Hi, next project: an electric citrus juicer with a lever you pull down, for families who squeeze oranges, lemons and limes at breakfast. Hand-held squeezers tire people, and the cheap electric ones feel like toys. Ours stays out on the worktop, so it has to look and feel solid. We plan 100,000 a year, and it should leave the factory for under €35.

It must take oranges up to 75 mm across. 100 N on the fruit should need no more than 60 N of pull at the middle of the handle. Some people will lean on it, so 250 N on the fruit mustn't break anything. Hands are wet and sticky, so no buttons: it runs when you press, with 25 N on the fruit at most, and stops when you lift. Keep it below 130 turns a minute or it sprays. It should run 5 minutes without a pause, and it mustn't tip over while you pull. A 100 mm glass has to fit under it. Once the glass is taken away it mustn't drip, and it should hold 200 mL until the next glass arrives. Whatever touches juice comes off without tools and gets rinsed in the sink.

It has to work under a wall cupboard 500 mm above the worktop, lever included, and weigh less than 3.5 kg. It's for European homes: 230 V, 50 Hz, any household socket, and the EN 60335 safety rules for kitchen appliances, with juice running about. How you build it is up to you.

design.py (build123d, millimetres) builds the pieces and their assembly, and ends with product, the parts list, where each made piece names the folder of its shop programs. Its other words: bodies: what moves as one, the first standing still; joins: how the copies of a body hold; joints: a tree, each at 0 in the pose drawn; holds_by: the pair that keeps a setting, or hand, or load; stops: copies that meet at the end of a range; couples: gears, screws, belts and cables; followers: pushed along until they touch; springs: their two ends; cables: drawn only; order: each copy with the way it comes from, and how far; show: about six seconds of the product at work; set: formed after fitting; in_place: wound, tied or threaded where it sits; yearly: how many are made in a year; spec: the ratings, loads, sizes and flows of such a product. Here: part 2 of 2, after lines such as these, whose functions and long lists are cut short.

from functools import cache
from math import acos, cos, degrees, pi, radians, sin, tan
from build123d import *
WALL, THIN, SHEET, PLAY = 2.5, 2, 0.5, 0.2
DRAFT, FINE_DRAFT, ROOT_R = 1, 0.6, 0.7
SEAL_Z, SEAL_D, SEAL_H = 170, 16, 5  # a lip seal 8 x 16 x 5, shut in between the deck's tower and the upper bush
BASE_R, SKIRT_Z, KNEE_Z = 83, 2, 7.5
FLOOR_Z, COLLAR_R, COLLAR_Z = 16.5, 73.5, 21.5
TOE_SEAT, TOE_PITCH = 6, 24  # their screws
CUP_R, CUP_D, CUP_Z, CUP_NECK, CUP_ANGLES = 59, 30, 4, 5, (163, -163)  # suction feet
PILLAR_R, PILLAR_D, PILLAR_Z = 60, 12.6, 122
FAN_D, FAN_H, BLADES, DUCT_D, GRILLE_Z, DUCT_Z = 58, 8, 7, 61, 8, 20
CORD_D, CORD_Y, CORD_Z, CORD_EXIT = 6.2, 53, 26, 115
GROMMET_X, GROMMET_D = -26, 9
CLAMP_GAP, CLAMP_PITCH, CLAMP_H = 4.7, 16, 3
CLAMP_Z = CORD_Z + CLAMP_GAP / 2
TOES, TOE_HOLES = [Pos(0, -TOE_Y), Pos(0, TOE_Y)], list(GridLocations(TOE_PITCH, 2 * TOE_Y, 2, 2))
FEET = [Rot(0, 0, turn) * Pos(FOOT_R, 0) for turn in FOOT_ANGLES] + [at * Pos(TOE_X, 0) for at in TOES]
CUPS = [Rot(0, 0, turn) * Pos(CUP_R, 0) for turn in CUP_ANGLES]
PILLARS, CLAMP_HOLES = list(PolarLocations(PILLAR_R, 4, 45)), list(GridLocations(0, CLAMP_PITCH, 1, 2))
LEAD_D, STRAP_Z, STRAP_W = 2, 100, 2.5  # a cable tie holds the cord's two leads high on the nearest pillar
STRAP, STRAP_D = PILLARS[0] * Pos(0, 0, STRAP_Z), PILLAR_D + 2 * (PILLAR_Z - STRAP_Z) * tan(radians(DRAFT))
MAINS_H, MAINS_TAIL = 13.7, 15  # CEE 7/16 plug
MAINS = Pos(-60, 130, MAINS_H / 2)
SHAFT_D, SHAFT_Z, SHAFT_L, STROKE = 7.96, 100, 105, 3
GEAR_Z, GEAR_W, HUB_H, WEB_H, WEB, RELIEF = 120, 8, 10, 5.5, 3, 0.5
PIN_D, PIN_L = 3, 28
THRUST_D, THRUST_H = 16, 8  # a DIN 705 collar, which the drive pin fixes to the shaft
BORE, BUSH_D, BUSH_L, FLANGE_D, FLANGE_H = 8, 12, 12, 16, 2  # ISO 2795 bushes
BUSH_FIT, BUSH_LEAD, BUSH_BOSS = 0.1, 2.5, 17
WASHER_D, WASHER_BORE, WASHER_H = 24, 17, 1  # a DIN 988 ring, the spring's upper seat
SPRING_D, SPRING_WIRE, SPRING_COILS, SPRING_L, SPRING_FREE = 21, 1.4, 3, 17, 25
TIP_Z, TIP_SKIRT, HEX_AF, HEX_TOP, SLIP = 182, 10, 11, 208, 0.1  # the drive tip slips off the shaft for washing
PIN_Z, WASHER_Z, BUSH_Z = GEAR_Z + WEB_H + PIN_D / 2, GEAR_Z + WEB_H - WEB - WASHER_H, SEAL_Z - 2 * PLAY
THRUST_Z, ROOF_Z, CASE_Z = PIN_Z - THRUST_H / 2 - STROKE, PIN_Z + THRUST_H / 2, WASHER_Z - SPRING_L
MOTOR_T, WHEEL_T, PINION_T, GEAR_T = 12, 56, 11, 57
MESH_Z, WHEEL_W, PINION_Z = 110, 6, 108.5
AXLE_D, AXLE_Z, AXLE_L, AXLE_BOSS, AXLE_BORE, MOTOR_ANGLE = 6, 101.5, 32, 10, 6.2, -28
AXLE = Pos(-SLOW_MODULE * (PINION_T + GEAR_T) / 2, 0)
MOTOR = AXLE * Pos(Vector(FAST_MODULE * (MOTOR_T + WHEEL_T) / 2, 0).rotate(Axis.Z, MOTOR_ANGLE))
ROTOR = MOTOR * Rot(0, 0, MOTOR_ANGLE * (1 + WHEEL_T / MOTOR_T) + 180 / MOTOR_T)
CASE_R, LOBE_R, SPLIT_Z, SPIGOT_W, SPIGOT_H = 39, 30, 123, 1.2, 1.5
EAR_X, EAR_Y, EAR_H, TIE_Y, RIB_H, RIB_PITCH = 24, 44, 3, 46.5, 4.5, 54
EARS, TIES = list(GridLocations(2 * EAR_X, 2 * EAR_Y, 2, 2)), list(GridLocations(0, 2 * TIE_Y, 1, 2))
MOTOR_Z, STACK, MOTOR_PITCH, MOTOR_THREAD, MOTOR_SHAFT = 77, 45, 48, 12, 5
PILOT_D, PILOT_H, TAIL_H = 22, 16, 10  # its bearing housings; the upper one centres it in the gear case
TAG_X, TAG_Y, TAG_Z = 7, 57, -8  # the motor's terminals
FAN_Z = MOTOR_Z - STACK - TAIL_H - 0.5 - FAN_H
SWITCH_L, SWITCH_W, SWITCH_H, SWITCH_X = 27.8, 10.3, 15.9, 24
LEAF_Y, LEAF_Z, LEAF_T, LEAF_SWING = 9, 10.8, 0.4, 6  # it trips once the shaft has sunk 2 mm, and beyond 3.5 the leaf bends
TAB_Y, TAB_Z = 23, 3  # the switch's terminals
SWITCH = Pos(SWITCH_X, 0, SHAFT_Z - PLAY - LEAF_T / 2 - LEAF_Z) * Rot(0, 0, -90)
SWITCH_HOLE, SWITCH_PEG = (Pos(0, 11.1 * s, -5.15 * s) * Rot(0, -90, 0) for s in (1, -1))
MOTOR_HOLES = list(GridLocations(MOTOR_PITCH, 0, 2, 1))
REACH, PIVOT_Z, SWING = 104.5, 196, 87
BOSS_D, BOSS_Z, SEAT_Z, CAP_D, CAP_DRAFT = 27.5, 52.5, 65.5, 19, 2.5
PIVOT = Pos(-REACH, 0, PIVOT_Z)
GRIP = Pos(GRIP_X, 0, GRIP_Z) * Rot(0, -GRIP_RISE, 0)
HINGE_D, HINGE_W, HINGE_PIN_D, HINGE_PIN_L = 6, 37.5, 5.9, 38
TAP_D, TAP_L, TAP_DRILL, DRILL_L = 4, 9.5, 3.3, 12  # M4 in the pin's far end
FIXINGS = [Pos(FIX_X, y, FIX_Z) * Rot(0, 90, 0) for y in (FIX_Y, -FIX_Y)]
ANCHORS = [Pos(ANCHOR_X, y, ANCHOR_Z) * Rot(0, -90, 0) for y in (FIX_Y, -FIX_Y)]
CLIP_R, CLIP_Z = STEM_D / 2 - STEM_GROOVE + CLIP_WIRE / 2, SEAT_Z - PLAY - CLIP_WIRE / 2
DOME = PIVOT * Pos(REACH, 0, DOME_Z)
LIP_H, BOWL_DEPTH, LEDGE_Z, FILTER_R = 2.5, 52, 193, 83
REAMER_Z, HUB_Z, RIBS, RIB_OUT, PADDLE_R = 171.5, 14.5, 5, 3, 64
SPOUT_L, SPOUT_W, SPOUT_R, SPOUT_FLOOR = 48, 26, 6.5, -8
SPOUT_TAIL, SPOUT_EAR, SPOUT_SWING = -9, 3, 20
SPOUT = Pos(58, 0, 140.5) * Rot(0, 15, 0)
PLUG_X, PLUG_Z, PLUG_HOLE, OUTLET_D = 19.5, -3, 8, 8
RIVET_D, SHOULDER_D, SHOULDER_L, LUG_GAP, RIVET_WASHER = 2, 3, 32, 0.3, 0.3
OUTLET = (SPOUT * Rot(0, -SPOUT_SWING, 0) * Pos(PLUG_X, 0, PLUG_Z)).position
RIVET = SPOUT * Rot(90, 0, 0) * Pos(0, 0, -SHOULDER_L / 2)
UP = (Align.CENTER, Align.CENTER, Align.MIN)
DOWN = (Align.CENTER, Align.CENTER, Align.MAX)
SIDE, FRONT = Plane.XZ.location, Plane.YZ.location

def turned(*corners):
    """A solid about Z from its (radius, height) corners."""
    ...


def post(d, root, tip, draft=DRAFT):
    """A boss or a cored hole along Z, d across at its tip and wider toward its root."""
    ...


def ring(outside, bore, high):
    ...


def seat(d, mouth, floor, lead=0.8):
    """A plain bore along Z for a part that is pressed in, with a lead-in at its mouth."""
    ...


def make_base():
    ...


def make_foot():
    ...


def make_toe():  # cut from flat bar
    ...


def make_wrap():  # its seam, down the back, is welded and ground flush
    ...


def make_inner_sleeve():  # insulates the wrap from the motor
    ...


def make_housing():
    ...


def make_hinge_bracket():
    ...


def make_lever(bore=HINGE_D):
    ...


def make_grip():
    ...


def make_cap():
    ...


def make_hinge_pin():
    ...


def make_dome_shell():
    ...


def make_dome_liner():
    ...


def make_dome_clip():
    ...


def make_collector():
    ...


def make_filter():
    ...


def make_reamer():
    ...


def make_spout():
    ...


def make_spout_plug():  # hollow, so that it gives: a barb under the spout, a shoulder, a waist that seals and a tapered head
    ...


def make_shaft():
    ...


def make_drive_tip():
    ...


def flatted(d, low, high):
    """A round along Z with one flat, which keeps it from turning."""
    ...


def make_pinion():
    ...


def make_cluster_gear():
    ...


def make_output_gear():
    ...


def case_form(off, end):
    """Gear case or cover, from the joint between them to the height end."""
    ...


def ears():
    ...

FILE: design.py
def make_gear_case():
    under, pilot = CASE_Z - WALL, MOTOR_Z + PILOT_H
    with BuildPart() as case:
        add(case_form(WALL, under))
        with BuildSketch(Plane.XY.offset(SPLIT_Z)):
            add(ears())
        extrude(amount=-EAR_H)
        add(case_form(0, CASE_Z), mode=Mode.SUBTRACT)
        add(case_form(SPIGOT_W + PLAY, SPLIT_Z - SPIGOT_H - PLAY), mode=Mode.SUBTRACT)  # the cover's lip has room to centre on the shaft
        with Locations(TIES):
            add(post(6.3, SPLIT_Z, SPLIT_Z - 8))
            Hole(1.2)
        with BuildPart():  # ribs that carry the motor and the spindle's thrust
            with BuildSketch(Plane((MOTOR.position.X, 0, CASE_Z))), GridLocations(RIB_PITCH, 0, 2, 1):
                Rectangle(WALL, 3 * CASE_R)
            extrude(amount=RIB_H, taper=DRAFT)
            add(case_form(1, under), mode=Mode.INTERSECT)
        with BuildSketch(Plane((-BORE, 0, under))):
            Rectangle(WALL, 2 * CASE_R)
        extrude(amount=pilot - under, taper=DRAFT)
        add(post(BUSH_BOSS, CASE_Z, THRUST_Z - FLANGE_H))
        add(seat(BUSH_D - BUSH_FIT, THRUST_Z - FLANGE_H, THRUST_Z - BUSH_L - PLAY, BUSH_LEAD), mode=Mode.SUBTRACT)
        add(post(BORE + 1.5, THRUST_Z, under), mode=Mode.SUBTRACT)
        with Locations(AXLE):
            add(post(AXLE_BOSS, CASE_Z, MESH_Z))
            add(post(AXLE_BOSS, CASE_Z, AXLE_Z - WALL))
            add(seat(AXLE_D - 0.05, MESH_Z, AXLE_Z), mode=Mode.SUBTRACT)
        with Locations(MOTOR):  # a socket centres the motor, and two hollow posts carry it
            add(post(PILOT_D + 2 * THIN, under, pilot - 6))
            add(post(PILOT_D + 0.05, pilot - 6, pilot + 0.5), mode=Mode.SUBTRACT)
            add(post(PILOT_D - 1.5, pilot, under), mode=Mode.SUBTRACT)
            add(post(16, CASE_Z, under), mode=Mode.SUBTRACT)
            with Locations(MOTOR_HOLES):
                add(post(13, CASE_Z - 1, MOTOR_Z))
                fillet(case.edges(Select.NEW), ROOT_R)
                add(post(14, CASE_Z, CASE_Z + RIB_H))
                add(post(9, CASE_Z + RIB_H, MOTOR_Z + WALL), mode=Mode.SUBTRACT)
                add(post(4.5, CASE_Z, MOTOR_Z, 0), mode=Mode.SUBTRACT)
        with BuildPart():  # wall, peg and screw boss for the switch
            with BuildSketch(Plane((SWITCH_X, -SWITCH_W / 2, under))):
                Rectangle(SWITCH_L + 4, 2 * WALL)
            extrude(amount=MOTOR_Z + THIN - under, taper=DRAFT)
            split(bisect_by=Plane.XZ.offset(SWITCH_W / 2))
        with Locations(SWITCH * Pos(SWITCH_W / 2, 0)):
            with Locations(SWITCH_PEG):
                add(post(2.8, 0, 6))
            with Locations(SWITCH_HOLE):
                add(post(6.5, 0, -9))
                Hole(1.15, 9)
    return case.part

def make_gear_cover():
    with BuildPart() as cover:
        add(case_form(WALL, ROOF_Z + WALL))
        with BuildSketch(Plane.XY.offset(SPLIT_Z)):
            add(ears())
        extrude(amount=EAR_H)
        add(case_form(SPIGOT_W, SPLIT_Z - SPIGOT_H))
        add(case_form(0, SPLIT_Z - SPIGOT_H), mode=Mode.SUBTRACT)
        add(case_form(0, ROOF_Z), mode=Mode.SUBTRACT)
        with Locations(TIES):
            Hole(1.6)
        add(post(BUSH_BOSS, ROOF_Z, BUSH_Z - FLANGE_H))  # centres the drive in the deck's tower, and holds the bush close under the reamer
        add(seat(BUSH_D - BUSH_FIT, BUSH_Z - FLANGE_H, ROOF_Z, BUSH_LEAD), mode=Mode.SUBTRACT)
        add(post(BUSH_D + 0.4, ROOF_Z, BUSH_Z - BUSH_L), mode=Mode.SUBTRACT)
        with Locations(AXLE):
            add(post(AXLE_BOSS, ROOF_Z, MESH_Z + WHEEL_W + GEAR_W + 0.5))
            add(post(AXLE_BOSS, ROOF_Z, AXLE_Z + AXLE_L + WALL))
            add(post(AXLE_D + 0.05, SPLIT_Z, AXLE_Z + AXLE_L + 0.7, FINE_DRAFT), mode=Mode.SUBTRACT)
    return cover.part


def make_cord_clamp():
    with BuildPart() as clamp:
        with BuildSketch():
            SlotCenterToCenter(CLAMP_PITCH, 8, rotation=90)
        extrude(amount=CLAMP_H, taper=DRAFT)
        with Locations(CLAMP_HOLES):
            Hole(1.6)
    return clamp.part


def make_return_spring():
    return ring(SPRING_D, SPRING_D - 2 * SPRING_WIRE, SPRING_L)


# Bought parts
def make_motor_stator():
    with BuildPart() as stator:
        with Locations((0, 12)):
            Box(61, 64, STACK, align=DOWN)
        fillet(stator.edges().filter_by(Axis.Z).group_by(Axis.Y)[0], 20)
        with BuildSketch(Plane.YZ), Locations((36, -STACK / 2)):  # winding
            RectangleRounded(30, STACK + 14, 7)
        extrude(amount=17, both=True)
        add(post(PILOT_D, -STACK - TAIL_H, PILOT_H, 0))
        with Locations((TAG_X, TAG_Y, TAG_Z), (-TAG_X, TAG_Y, TAG_Z)):
            Box(4.8, 8, 0.8, align=(Align.CENTER, Align.MAX, Align.CENTER))
        Hole(MOTOR_SHAFT / 2 + 0.02)
        add(post(30.6, -2, 2 - STACK, 0), mode=Mode.SUBTRACT)
        with Locations(MOTOR_HOLES):
            Hole(2, MOTOR_THREAD)
    return stator.part


def make_motor_rotor():
    with BuildPart() as rotor:
        add(post(30, -2.1, 2.1 - STACK, 0))
        add(post(MOTOR_SHAFT, FAN_Z + FAN_H - MOTOR_Z, PINION_Z - MOTOR_Z, 0))
        add(flatted(MOTOR_SHAFT, FAN_Z - MOTOR_Z, PINION_Z - MOTOR_Z + GEAR_W))
    return rotor.part


def make_fan():  # it blows upward
    with BuildPart() as fan:
        with BuildSketch(*[at * Pos(0, 0, FAN_H / 2) * Rot(-25, 0, 0) for at in PolarLocations(0, BLADES)]):
            Polygon((6, -2.5), (FAN_D / 2, -8), (FAN_D / 2, 8), (6, 2.5), align=None)
        extrude(amount=0.5, both=True)
        Cylinder(FAN_D / 2, FAN_H, align=UP, mode=Mode.INTERSECT)
        Cylinder(8, FAN_H, align=UP)
        add(flatted(MOTOR_SHAFT - 0.08, 0, FAN_H), mode=Mode.SUBTRACT)
    return fan.part


def make_switch():
    with BuildPart() as switch:
        Box(SWITCH_W, SWITCH_L, SWITCH_H)
        fillet(switch.edges().filter_by(Axis.X), 2)
        with Locations((0, TAB_Y, TAB_Z), (0, TAB_Y, -TAB_Z)):
            Box(4.8, 10, 0.5, align=(Align.CENTER, Align.MAX, Align.CENTER))
        with Locations(SWITCH_HOLE, SWITCH_PEG):
            Hole(1.55)
        with Locations((0, LEAF_Y, LEAF_Z + 1.2)), GridLocations(6, 0, 2, 1):
            Box(1.6, 4, 5, align=DOWN)
        with Locations(Pos(0, LEAF_Y, LEAF_Z) * FRONT):
            Hole(0.85)
    return switch.part


def make_switch_leaf():
    with BuildPart() as leaf:
        with Locations((0, LEAF_Y, LEAF_Z)):
            Cylinder(0.8, 7.6, rotation=(0, 90, 0))
            Box(4.3, SWITCH_X + LEAF_Y + 2.5, LEAF_T, align=(Align.CENTER, Align.MAX, Align.CENTER))
    return leaf.part


def make_mains_plug():
    with BuildPart() as plug:
        with BuildSketch(Plane.XZ) as face:
            Rectangle(35.3, MAINS_H)
            chamfer(face.vertices(), 4.6)
        extrude(amount=-32)
        with BuildSketch(Plane.XZ):
            Circle(5)
        extrude(amount=MAINS_TAIL, taper=4)
        with BuildSketch(Plane.XZ.offset(-32)), GridLocations(19, 0, 2, 1):
            Circle(2)
        extrude(amount=-19)
    return plug.part


def make_grommet():
    with BuildPart() as grommet:
        add(post(GROMMET_D + 4, -WALL - 1.5, 1.5, 0))
        with Locations((0, 0, -WALL)):
            add(ring(2 * GROMMET_D, GROMMET_D, WALL), mode=Mode.SUBTRACT)
        Hole(CORD_D / 2)
    return grommet.part


def make_cable_tie():
    with BuildPart() as tie:
        with BuildSketch(), Locations((-LEAD_D / 2, 0)):
            SlotCenterToCenter(LEAD_D, STRAP_D + 2)
            with Locations((0, STRAP_D / 2 + 2)):  # its head
                Rectangle(4.5, 4)
            SlotCenterToCenter(LEAD_D, STRAP_D, mode=Mode.SUBTRACT)
        extrude(amount=STRAP_W)
    return tie.part


def make_suction_foot():
    neck, head = CUP_NECK / 2, CUP_Z + 1.5
    return turned((0, 1), (CUP_D / 2 - 2, 0), (CUP_D / 2, 0), (CUP_D / 2, 0.6), (neck + 3, CUP_Z - 1), (neck + 3, CUP_Z), (neck, CUP_Z),
                  (neck, head), (neck + 0.8, head), (neck - 0.8, head + 3), (0, head + 3))


def make_bush():
    return ring(FLANGE_D, BORE, FLANGE_H) + ring(BUSH_D, BORE, BUSH_L)


def make_thrust_collar():
    with BuildPart() as collar:
        Cylinder(THRUST_D / 2, THRUST_H)
        Hole(BORE / 2)
        with Locations(FRONT):
            Hole(PIN_D / 2)
    return collar.part


def make_rivet():  # it passes through both lugs and the spout; its tail is rolled over a washer, outside the far lug
    r, shoulder = RIVET_D / 2, SHOULDER_D / 2
    return turned((0, SHOULDER_L + 1), (shoulder, SHOULDER_L + 0.8), (2.5, SHOULDER_L), (shoulder, SHOULDER_L), (shoulder, 0), (r, 0),
                  (r, -RIVET_WASHER), (shoulder, -RIVET_WASHER), (1.2, -RIVET_WASHER - 0.6), (0, -RIVET_WASHER))


@cache
def make_screw(d, long):
    head, high = {2.9: (5.5, 2.4), 3.5: (6.6, 2.9), 4: (8, 3.1), 4.2: (8, 3.5)}[d]
    with BuildPart() as screw:
        Cylinder(head / 2, high, align=UP)
        fillet(screw.edges().sort_by(Axis.Z)[-1], high / 2)
        Cylinder(d / 2, long, align=DOWN)
        with Locations((0, 0, high)), PolarLocations(0, 2, angular_range=180):
            Box(d, d / 4, high, mode=Mode.SUBTRACT)
    return screw.part


if __name__ == "__main__":
    foot, toe, cup, bush = make_foot(), make_toe(), make_suction_foot(), make_bush()
    assembly = Compound(children=[
        Location() * make_housing(),  # Housing-1
        Location() * make_base(),  # Base-1
        Location() * make_wrap(),  # Wrap-1
        Location() * make_inner_sleeve(),  # Inner sleeve-1
        Location() * make_hinge_bracket(),  # Hinge bracket-1
        *[at * foot for at in FEET],  # Foot
        *[at * toe for at in TOES],  # Toe
        *[at * Pos(0, 0, TOE_SEAT) * Rot(180, 0, 0) * make_screw(4.2, 13) for at in TOE_HOLES],  # Toe screw
        *[at * cup for at in CUPS],  # Suction foot
        *[at * Pos(0, 0, PILLAR_Z - WALL) * Rot(180, 0, 0) * make_screw(4.2, 16) for at in PILLARS],  # Base screw
        *[at * make_screw(4.2, 16) for at in FIXINGS + ANCHORS],  # Bracket screw
        PIVOT * Rot(90, 0, 85) * Pos(0, 0, HINGE_PIN_L / 2) * make_hinge_pin(),  # Hinge pin-1
        PIVOT * Rot(-90, 0, 0) * Pos(0, 0, HINGE_PIN_L / 2) * make_screw(4, 8),  # Hinge screw-1
        PIVOT * make_lever(),  # Lever-1
        PIVOT * GRIP * make_grip(),  # Grip-1
        PIVOT * Pos(REACH, 0, SEAT_Z) * make_cap(),  # Cap-1

        PIVOT * Pos(REACH, 0, CLIP_Z) * make_dome_clip(),  # Dome clip-1
        DOME * make_dome_liner(),  # Dome liner-1
        DOME * make_dome_shell(),  # Dome shell-1
        Location() * make_collector(),  # Collector-1
        Pos(0, 0, LEDGE_Z) * make_filter(),  # Filter-1
        Pos(0, 0, REAMER_Z) * make_reamer(),  # Reamer-1
        SPOUT * make_spout(),  # Spout-1
        SPOUT * Pos(PLUG_X, 0, SPOUT_FLOOR) * make_spout_plug(),  # Spout plug-1
        RIVET * make_rivet(),  # Spout rivet-1
        RIVET * Pos(0, 0, -RIVET_WASHER) * ring(5, RIVET_D + PLAY, RIVET_WASHER),  # Rivet washer-1
        Pos(0, 0, SHAFT_Z) * make_shaft(),  # Shaft-1
        Pos(0, 0, TIP_Z) * make_drive_tip(),  # Drive tip-1
        Pos(0, 0, SEAL_Z) * ring(SEAL_D + 0.2, BORE - 0.2, SEAL_H),  # Shaft seal-1
        Pos(0, 0, GEAR_Z) * make_output_gear(),  # Output gear-1
        Pos(-PIN_L / 2, 0, PIN_Z) * Rot(0, 90, 0) * post(PIN_D, 0, PIN_L, 0),  # Drive pin-1
        Pos(0, 0, PIN_Z) * make_thrust_collar(),  # Thrust collar-1
        Pos(0, 0, WASHER_Z) * ring(WASHER_D, WASHER_BORE, WASHER_H),  # Thrust washer-1
        Pos(0, 0, CASE_Z) * make_return_spring(),  # Return spring-1
        Pos(0, 0, THRUST_Z) * Rot(180, 0, 0) * bush,  # Bush-1
        Pos(0, 0, BUSH_Z) * Rot(180, 0, 0) * bush,  # Bush-2
        Location() * make_gear_case(),  # Gear case-1
        Location() * make_gear_cover(),  # Gear cover-1
        *[at * Pos(0, 0, SPLIT_Z - EAR_H) * Rot(180, 0, 0) * make_screw(3.5, 16) for at in EARS],  # Case screw
        *[at * Pos(0, 0, SPLIT_Z + EAR_H) * make_screw(2.9, 9.5) for at in TIES],  # Cover screw
        AXLE * Pos(0, 0, AXLE_Z) * post(AXLE_D, 0, AXLE_L, 0),  # Gear axle-1
        AXLE * Pos(0, 0, MESH_Z) * make_cluster_gear(),  # Cluster gear-1
        ROTOR * Pos(0, 0, PINION_Z) * make_pinion(),  # Pinion-1
        ROTOR * Pos(0, 0, MOTOR_Z) * make_motor_rotor(),  # Motor rotor-1
        ROTOR * Pos(0, 0, FAN_Z) * make_fan(),  # Fan-1
        MOTOR * Pos(0, 0, MOTOR_Z) * make_motor_stator(),  # Motor stator-1
        *[MOTOR * at * Pos(0, 0, MOTOR_Z + WALL) * make_screw(4, 12) for at in MOTOR_HOLES],  # Motor screw
        SWITCH * make_switch(),  # Switch-1
        SWITCH * make_switch_leaf(),  # Switch leaf-1
        SWITCH * SWITCH_HOLE * Pos(0, 0, SWITCH_W / 2) * make_screw(2.9, 19),  # Switch screw-1
        Pos(GROMMET_X, CORD_Y, FLOOR_Z) * make_grommet(),  # Grommet-1
        Pos(0, CORD_Y, CLAMP_Z) * make_cord_clamp(),  # Cord clamp-1
        *[Pos(0, CORD_Y, CLAMP_Z + CLAMP_H) * at * make_screw(2.9, 13) for at in CLAMP_HOLES],  # Clamp screw
        STRAP * make_cable_tie(),  # Cable tie-1
        MAINS * make_mains_plug(),  # Mains plug-1
    ])


def made(name, material, finish, **more):
    return {name: {"folder": name.lower().replace(" ", "_"), "material": material, "finish": finish, **more}}


def copies(name, count):
    return [f"{name}-{k + 1}" for k in range(count)]


def put(names, way, travel):
    return {"put": [names] if isinstance(names, str) else names, "from": way, "travel": travel}


def point(at, x=0, y=0, z=0):
    return list((at * Pos(x, y, z)).position)


def cable(d, colour, *through):
    return {"d": d, "finish": f"{colour} plastic", "through": [["frame", *place] for place in through]}


ABOVE, BELOW, FORE, AFT, FAR, NEAR = [0, 0, 1], [0, 0, -1], [1, 0, 0], [-1, 0, 0], [0, 1, 0], [0, -1, 0]
BLACK, STAINLESS = "#1c1c1e plastic", {"material": "stainless steel 304", "finish": "stainless steel"}
MOTOR_UNIT = ("shaded-pole motor 230 V, 0.14 Nm at 2600 rpm (38 W out, 160 W in) for short runs, class II, "
              "with thermal cut-out and thermal fuse")
SWITCH_UNIT = "microswitch 250 V 5 A with spring leaf, normally open, class II"
CORD_END = [10, CORD_Y, CORD_Z]
LIVE_TIED, NEUTRAL_TIED = (point(STRAP, -(STRAP_D + LEAD_D) / 2, side * LEAD_D / 2, STRAP_W / 2) for side in (-1, 1))

product = {
    "name": "Electric citrus juicer with lever press",
    "yearly": 100000,
    "pieces": {
        **made("Housing", "PBT-GF30 V0", BLACK),
        **made("Base", "PBT-GF30 V0", BLACK),
        **made("Wrap", "stainless steel 304", "#b3101f paint"),
        **made("Inner sleeve", "ABS V0", BLACK),
        **made("Hinge bracket", "PA6-GF30", "#2a2a2c plastic"),
        **made("Foot", "rubber EPDM", "black rubber"),
        **made("Toe", "aluminium 6060", "#d4d5d7 paint"),
        **made("Hinge pin", **STAINLESS, threads=[
            {"male": False, "d": TAP_D, "pitch": 0.7, "from": [0, 0, -HINGE_PIN_L], "to": [0, 0, TAP_L - HINGE_PIN_L]}]),
        **made("Lever", "aluminium A380", "#d4d5d7 paint"),
        **made("Grip", "TPE", "#26262b plastic"),
        **made("Cap", "TPE", BLACK),
        **made("Dome clip", "stainless spring steel 301", "stainless steel", flexible=True),

        **made("Dome liner", "PP", BLACK),
        **made("Dome shell", "stainless steel 304", "polished stainless steel"),
        **made("Collector", "SAN", "clear"),
        **made("Filter", "stainless steel 304", "polished stainless steel"),
        **made("Reamer", "PP", BLACK),
        **made("Spout", "stainless steel 304", "polished stainless steel"),
        **made("Spout plug", "silicone", "#e6e3dc plastic"),
        **made("Shaft", "stainless steel 303", "stainless steel"),
        **made("Drive tip", "acetal (POM)", BLACK),
        **made("Output gear", "acetal (POM)", "white plastic"),
        **made("Cluster gear", "PA6-GF30", "#e9e4d2 plastic"),
        **made("Pinion", "sintered steel", "blackened steel"),
        **made("Return spring", "spring steel", "blackened steel"),
        **made("Gear case", "PA6-GF30 V0", "#8d9092 plastic"),
        **made("Gear cover", "PA6-GF30 V0", "#8d9092 plastic"),
        **made("Cord clamp", "PA6-GF30 V0", "#8d9092 plastic"),
        "Motor stator": {"bought": MOTOR_UNIT, "material": "steel", "finish": "steel", "grams": 1120, "threads": [
            {"male": False, "d": 4, "pitch": 0.7, "from": point(at), "to": point(at, z=-MOTOR_THREAD)} for at in MOTOR_HOLES]},
        "Motor rotor": {"bought": MOTOR_UNIT, "material": "steel", "finish": "steel", "grams": 220},
        "Fan": {"bought": "axial fan wheel 58 x 8 for a 5 mm motor shaft with flat", "material": "PA6", "finish": "white plastic", "grams": 4},
        "Switch": {"bought": SWITCH_UNIT, "material": "PBT-GF30 V0", "finish": "black plastic", "grams": 6},
        "Switch leaf": {"bought": SWITCH_UNIT, "material": "stainless spring steel 301", "finish": "stainless steel", "grams": 0.5},
        "Mains plug": {"bought": "cord set H05VV-F 2 x 0.75 with CEE 7/16 plug 250 V 2.5 A", "material": "PVC",
                       "finish": "black plastic", "grams": 25},
        "Grommet": {"bought": "cable grommet 6 x 9", "material": "rubber", "finish": "black rubber", "grams": 0.5},
        "Cable tie": {"bought": "cable tie 2.5 x 100", "material": "PA6", "finish": "white plastic", "grams": 0.2},
        "Shaft seal": {"bought": "rotary lip seal 8 x 16 x 5 NBR", "material": "rubber NBR", "finish": "black rubber", "grams": 2},
        "Suction foot": {"bought": "suction foot 30 with mushroom head 5", "material": "rubber NBR", "finish": "black rubber", "grams": 2},
        "Bush": {"bought": "flanged bush ISO 2795, 8 x 12 x 12, oil-filled", "material": "sintered bronze", "finish": "bronze", "grams": 6},
        "Thrust collar": {"bought": "shaft collar DIN 705 B, 8 x 16 x 8, cross-drilled 3", "material": "steel", "finish": "steel", "grams": 9},
        "Thrust washer": {"bought": "supporting ring DIN 988, 17 x 24 x 1", "material": "steel", "finish": "steel", "grams": 2},
        "Drive pin": {"bought": f"ISO2338 {PIN_D}x{PIN_L}"},
        "Gear axle": {"bought": f"ISO2338 {AXLE_D}x{AXLE_L}"},
        "Spout rivet": {"bought": "semi-tubular shoulder rivet 2, shoulder 3 x 32", **STAINLESS, "grams": 2, "set": True},
        "Rivet washer": {"bought": "ISO7089 M2", **STAINLESS},
        "Hinge screw": {"bought": "ISO7045 M4x8", **STAINLESS},  # bought with a thread-locking patch
        "Bracket screw": {"bought": "TAPPING 4.2x16", **STAINLESS},
        "Base screw": {"bought": "TAPPING 4.2x16"},
        "Toe screw": {"bought": "TAPPING 4.2x13", **STAINLESS},
        "Case screw": {"bought": "TAPPING 3.5x16"},
        "Cover screw": {"bought": "TAPPING 2.9x9.5"},
        "Motor screw": {"bought": "ISO7045 M4x12"},  # bought with a thread-locking patch
        "Switch screw": {"bought": "TAPPING 2.9x19"},
        "Clamp screw": {"bought": "TAPPING 2.9x13"},
    },
    "bodies": {
        "frame": ["Housing-1"],  # with hinge pin and spout rivet, which are free to turn
        "arm": ["Lever-1", "Grip-1", "Cap-1", "Dome clip-1", "Dome liner-1", "Dome shell-1"],
        # The thrust washer sinks with the spindle, but stands still on the spring while the gear turns on it
        "spindle": ["Shaft-1", "Drive tip-1", "Reamer-1", "Output gear-1", "Drive pin-1", "Thrust collar-1", "Thrust washer-1"],
        "cluster": ["Cluster gear-1"],
        "rotor": ["Motor rotor-1", "Pinion-1", "Fan-1"],
        "leaf": ["Switch leaf-1"],
        "spout": ["Spout-1", "Spout plug-1"],
    },
    "joins": [
        *[[name, "Base-1", "press"] for name in copies("Foot", 4)[:2]],
        ["Foot-3", "Toe-1", "press"],
        ["Foot-4", "Toe-2", "press"],
        *[[name, "Base-1", "snap"] for name in copies("Suction foot", 2)],
        ["Cable tie-1", "Base-1", "tie"],  # the pillar widens downward, so it can't slip
        ["Shaft seal-1", "Housing-1", "press"],
        ["Bush-1", "Gear case-1", "press"],  # up to its flange
        ["Bush-2", "Gear cover-1", "press"],
        ["Gear axle-1", "Gear case-1", "press"],  # and shut in by the cover
        ["Pinion-1", "Motor rotor-1", "glue"],  # retaining compound; the flat drives
        ["Fan-1", "Motor rotor-1", "press"],  # up to the end of the flat, which drives it
        ["Output gear-1", "Thrust collar-1", "press"],  # the pin drives, and the spring holds the gear up against it
        ["Drive tip-1", "Shaft-1", "rests"],  # the flats drive it; it lifts off for washing
        ["Reamer-1", "Drive tip-1", "rests"],  # the hexagon drives it; reamer and filter lift off for washing
        ["Collector-1", "Housing-1", "snap"],  # a firm pull frees it
        ["Filter-1", "Collector-1", "rests"],
        ["Spout plug-1", "Spout-1", "snap"],
        ["Spout rivet-1", "Rivet washer-1", "stake"],
        ["Grip-1", "Lever-1", "snap"],  # stretched over the tang until the barbs catch
        ["Cap-1", "Lever-1", "snap"],
        ["Dome shell-1", "Dome liner-1", "snap"],
        ["Dome liner-1", "Dome clip-1", "snap"],  # a pull of about 20 N frees the dome
    ],
    "joints": [
        {"name": "lever", "type": "hinge", "on": "frame", "moves": "arm", "at": point(PIVOT), "axis": NEAR, "range": [0, SWING],
         "holds_by": "hand"},  # let go, it rests on its lower stop or, past upright, on its upper one
        {"name": "reamer", "type": "turn-slide", "on": "frame", "moves": "spindle", "at": [0, 0, GEAR_Z], "axis": ABOVE,
         "range": {"slide": [-STROKE, 0]}},  # the fruit presses it down; the empty dome doesn't reach it
        {"name": "cluster", "type": "hinge", "on": "frame", "moves": "cluster", "at": point(AXLE, z=GEAR_Z), "axis": ABOVE},
        {"name": "motor", "type": "hinge", "on": "frame", "moves": "rotor", "at": point(MOTOR, z=MOTOR_Z), "axis": ABOVE},
        {"name": "switch", "type": "hinge", "on": "frame", "moves": "leaf", "at": point(SWITCH, 0, LEAF_Y, LEAF_Z), "axis": FAR,
         "range": [-LEAF_SWING, 0]},
        {"name": "spout", "type": "hinge", "on": "frame", "moves": "spout", "at": point(SPOUT), "axis": NEAR, "range": [0, SPOUT_SWING],
         "holds_by": ["Spout plug-1", "Collector-1"]},
    ],
    "stops": [
        {"joint": "lever", "at": SWING, "between": ["Lever-1", "Hinge bracket-1"]},
        {"joint": "lever", "at": 0, "between": ["Lever-1", "Hinge bracket-1"]},
        {"joint": "reamer.slide", "at": 0, "between": ["Thrust collar-1", "Gear cover-1"]},
        {"joint": "reamer.slide", "at": -STROKE, "between": ["Thrust collar-1", "Bush-1"]},
        {"joint": "spout", "at": 0, "between": ["Spout-1", "Collector-1"]},
        {"joint": "spout", "at": SPOUT_SWING, "between": ["Spout plug-1", "Collector-1"]},
    ],
    "couples": [
        {"follows": "cluster", "drive": "motor", "ratio": -MOTOR_T / WHEEL_T, "between": ["Cluster gear-1", "Pinion-1"]},
        {"follows": "reamer.turn", "drive": "cluster", "ratio": -PINION_T / GEAR_T, "between": ["Output gear-1", "Cluster gear-1"]},
    ],
    "followers": [{"joint": "switch", "between": ["Switch leaf-1", "Shaft-1"], "toward": 1}],
    "springs": [{"copy": "Return spring-1", "from": ["frame", [0, 0, CASE_Z]], "to": ["spindle", [0, 0, WASHER_Z]]}],
    "cables": [
        cable(CORD_D, "black", (point(MAINS, y=-MAINS_TAIL), NEAR), (point(Rot(0, 0, CORD_EXIT), BASE_R, 0, CORD_D / 2 + 0.25), point(Rot(0, 0, CORD_EXIT), -1)),
              ([GROMMET_X, CORD_Y, FLOOR_Z - 4], ABOVE), ([GROMMET_X, CORD_Y, FLOOR_Z + 1], ABOVE),
              ([-10, CORD_Y, CORD_Z], FORE), (CORD_END, FORE)),
        # Live to switch, switch to motor, and neutral to motor. The loops let the base come off its pillars, and hang clear of the fan.
        # There is no earth: sleeve, deck and plastic gears insulate all metal that can be touched.
        cable(LEAD_D, "brown", (CORD_END, FORE), ([35, 35, 45], ABOVE), (LIVE_TIED, ABOVE), ([50, 28, 100], BELOW), ([59, 14, 50], NEAR),
              (point(SWITCH, 0, TAB_Y + 12, 0), ABOVE), (point(SWITCH, 0, TAB_Y, TAB_Z), AFT)),
        cable(LEAD_D, "brown", (point(SWITCH, 0, TAB_Y, -TAB_Z), FORE), ([42, 16, 76], [-1, 1, 0]), ([6, 50, 70], AFT),
              (point(MOTOR, TAG_X, TAG_Y, MOTOR_Z + TAG_Z), NEAR)),
        cable(LEAD_D, "blue", (CORD_END, FORE), ([32, 41, 45], ABOVE), (NEUTRAL_TIED, ABOVE), ([27, 50, 100], BELOW), ([8, 58, 54], AFT),
              (point(MOTOR, -TAG_X, TAG_Y, MOTOR_Z + TAG_Z), NEAR)),
    ],
    "order": [
        {"put": ["Housing-1"]},
        put("Shaft seal-1", BELOW, 70),
        {"group": "motor", "steps": [{"put": ["Motor stator-1", "Motor rotor-1"]}, put("Pinion-1", ABOVE, 15), put("Fan-1", BELOW, 15)]},
        {"group": "spindle", "steps": [
            {"put": ["Shaft-1"]}, put("Thrust collar-1", BELOW, 40), put("Drive pin-1", FORE, 30), put("Output gear-1", BELOW, 40)]},
        {"group": "cover", "steps": [{"put": ["Gear cover-1"]}, put("Bush-2", ABOVE, 20)]},
        {"group": "drive", "steps": [
            {"put": ["Gear case-1"]}, put("Bush-1", ABOVE, 25), put("Gear axle-1", ABOVE, 30),
            put(["Switch-1", "Switch leaf-1"], FAR, 65), put("Switch screw-1", FAR, 75),
            put("@motor", BELOW, 50), put(copies("Motor screw", 2), ABOVE, 80), put("Cluster gear-1", ABOVE, 35),
            put("Return spring-1", ABOVE, 35), put("Thrust washer-1", ABOVE, 20), put("@spindle", ABOVE, 40), put("@cover", ABOVE, 90),
            put(copies("Cover screw", 2), ABOVE, 95)]},
        put("@drive", BELOW, 95),  # its gears are greased before the cover goes on
        put(copies("Case screw", 4), BELOW, 120),
        put("Inner sleeve-1", BELOW, 125),
        put("Wrap-1", BELOW, 195),
        put("Hinge bracket-1", AFT, 20),
        {"put": copies("Bracket screw", 2), "path": [[20, 0, 0], [0, 0, 45]]},
        put(copies("Bracket screw", 4)[2:], AFT, 50),
        {"group": "base", "steps": [
            {"put": ["Base-1"]}, put(copies("Toe", 2), BELOW, 20), put(copies("Toe screw", 4), BELOW, 40),
            put(copies("Foot", 4) + copies("Suction foot", 2), BELOW, 15), put("Grommet-1", BELOW, 20),
            put("Mains plug-1", FAR, 20), put("Cord clamp-1", ABOVE, 100), put(copies("Clamp screw", 2), ABOVE, 105),
            {"put": ["Cable tie-1"], "in_place": "tied"}]},
        put("@base", BELOW, 110),
        put(copies("Base screw", 4), BELOW, 140),
        {"group": "spout", "steps": [{"put": ["Spout-1"]}, put("Spout plug-1", list(Plane(SPOUT).z_dir), 15)]},
        {"group": "collector", "steps": [
            {"put": ["Collector-1"]}, put("@spout", BELOW, 20), put("Spout rivet-1", NEAR, 115), put("Rivet washer-1", FAR, 90)]},
        put("@collector", ABOVE, 100),
        put("Filter-1", ABOVE, 50),
        put("Drive tip-1", ABOVE, 65),
        put("Reamer-1", ABOVE, 45),
        {"group": "dome", "steps": [{"put": ["Dome liner-1"]}, put("Dome shell-1", ABOVE, 75)]},
        {"group": "arm", "steps": [
            {"put": ["Lever-1"]}, put("Grip-1", list(Plane(GRIP).x_dir), 90), put("Dome clip-1", ABOVE, 20),
            put("Cap-1", ABOVE, 20), put("@dome", BELOW, 85)]},
        put("@arm", ABOVE, 60),
        put("Hinge pin-1", NEAR, 40),
        put("Hinge screw-1", FAR, 15),
    ],
    "show": [
        {"move": {"lever": SWING}, "seconds": 1.2},
        {"move": {"lever": 0}, "seconds": 1.2},
        {"move": {"reamer.slide": -STROKE}, "seconds": 0.3},
        {"move": {"motor": 3 * 360 * WHEEL_T * GEAR_T / (MOTOR_T * PINION_T)}, "seconds": 1.8, "steady": True},
        {"move": {"reamer.slide": 0}, "seconds": 0.2},
        {"move": {"lever": SWING}, "seconds": 1},
        {"move": {"spout": SPOUT_SWING}, "seconds": 0.6},
    ],
    "spec": {
        "volts": 230, "watts": 160, "grams": 3200,
        "work": [{"drive": "motor", "by": "motor", "out": "reamer.turn", "newtons": 2500, "rated": 140},
                 {"drive": "reamer.slide", "by": "hand", "out": "switch", "travel": 5}],
        "loads": [{"joint": "lever", "newtons": 100}, {"on": "Reamer-1", "newtons": 300}, {"joint": "reamer.turn", "newton_metres": 2.5}],
        # The bowl is open above: the shut spout holds juice only up to the top of the collector's tube
        "flows": [{"of": "juice", "bar": 0, "in": [OUTLET.X, 0, OUTLET.Z + 5], "out": point(SPOUT, PLUG_X, 8.5, SPOUT_FLOOR + 4),
                   "open": {"spout": 0}, "shut": {"spout": SPOUT_SWING}}],
    },
}
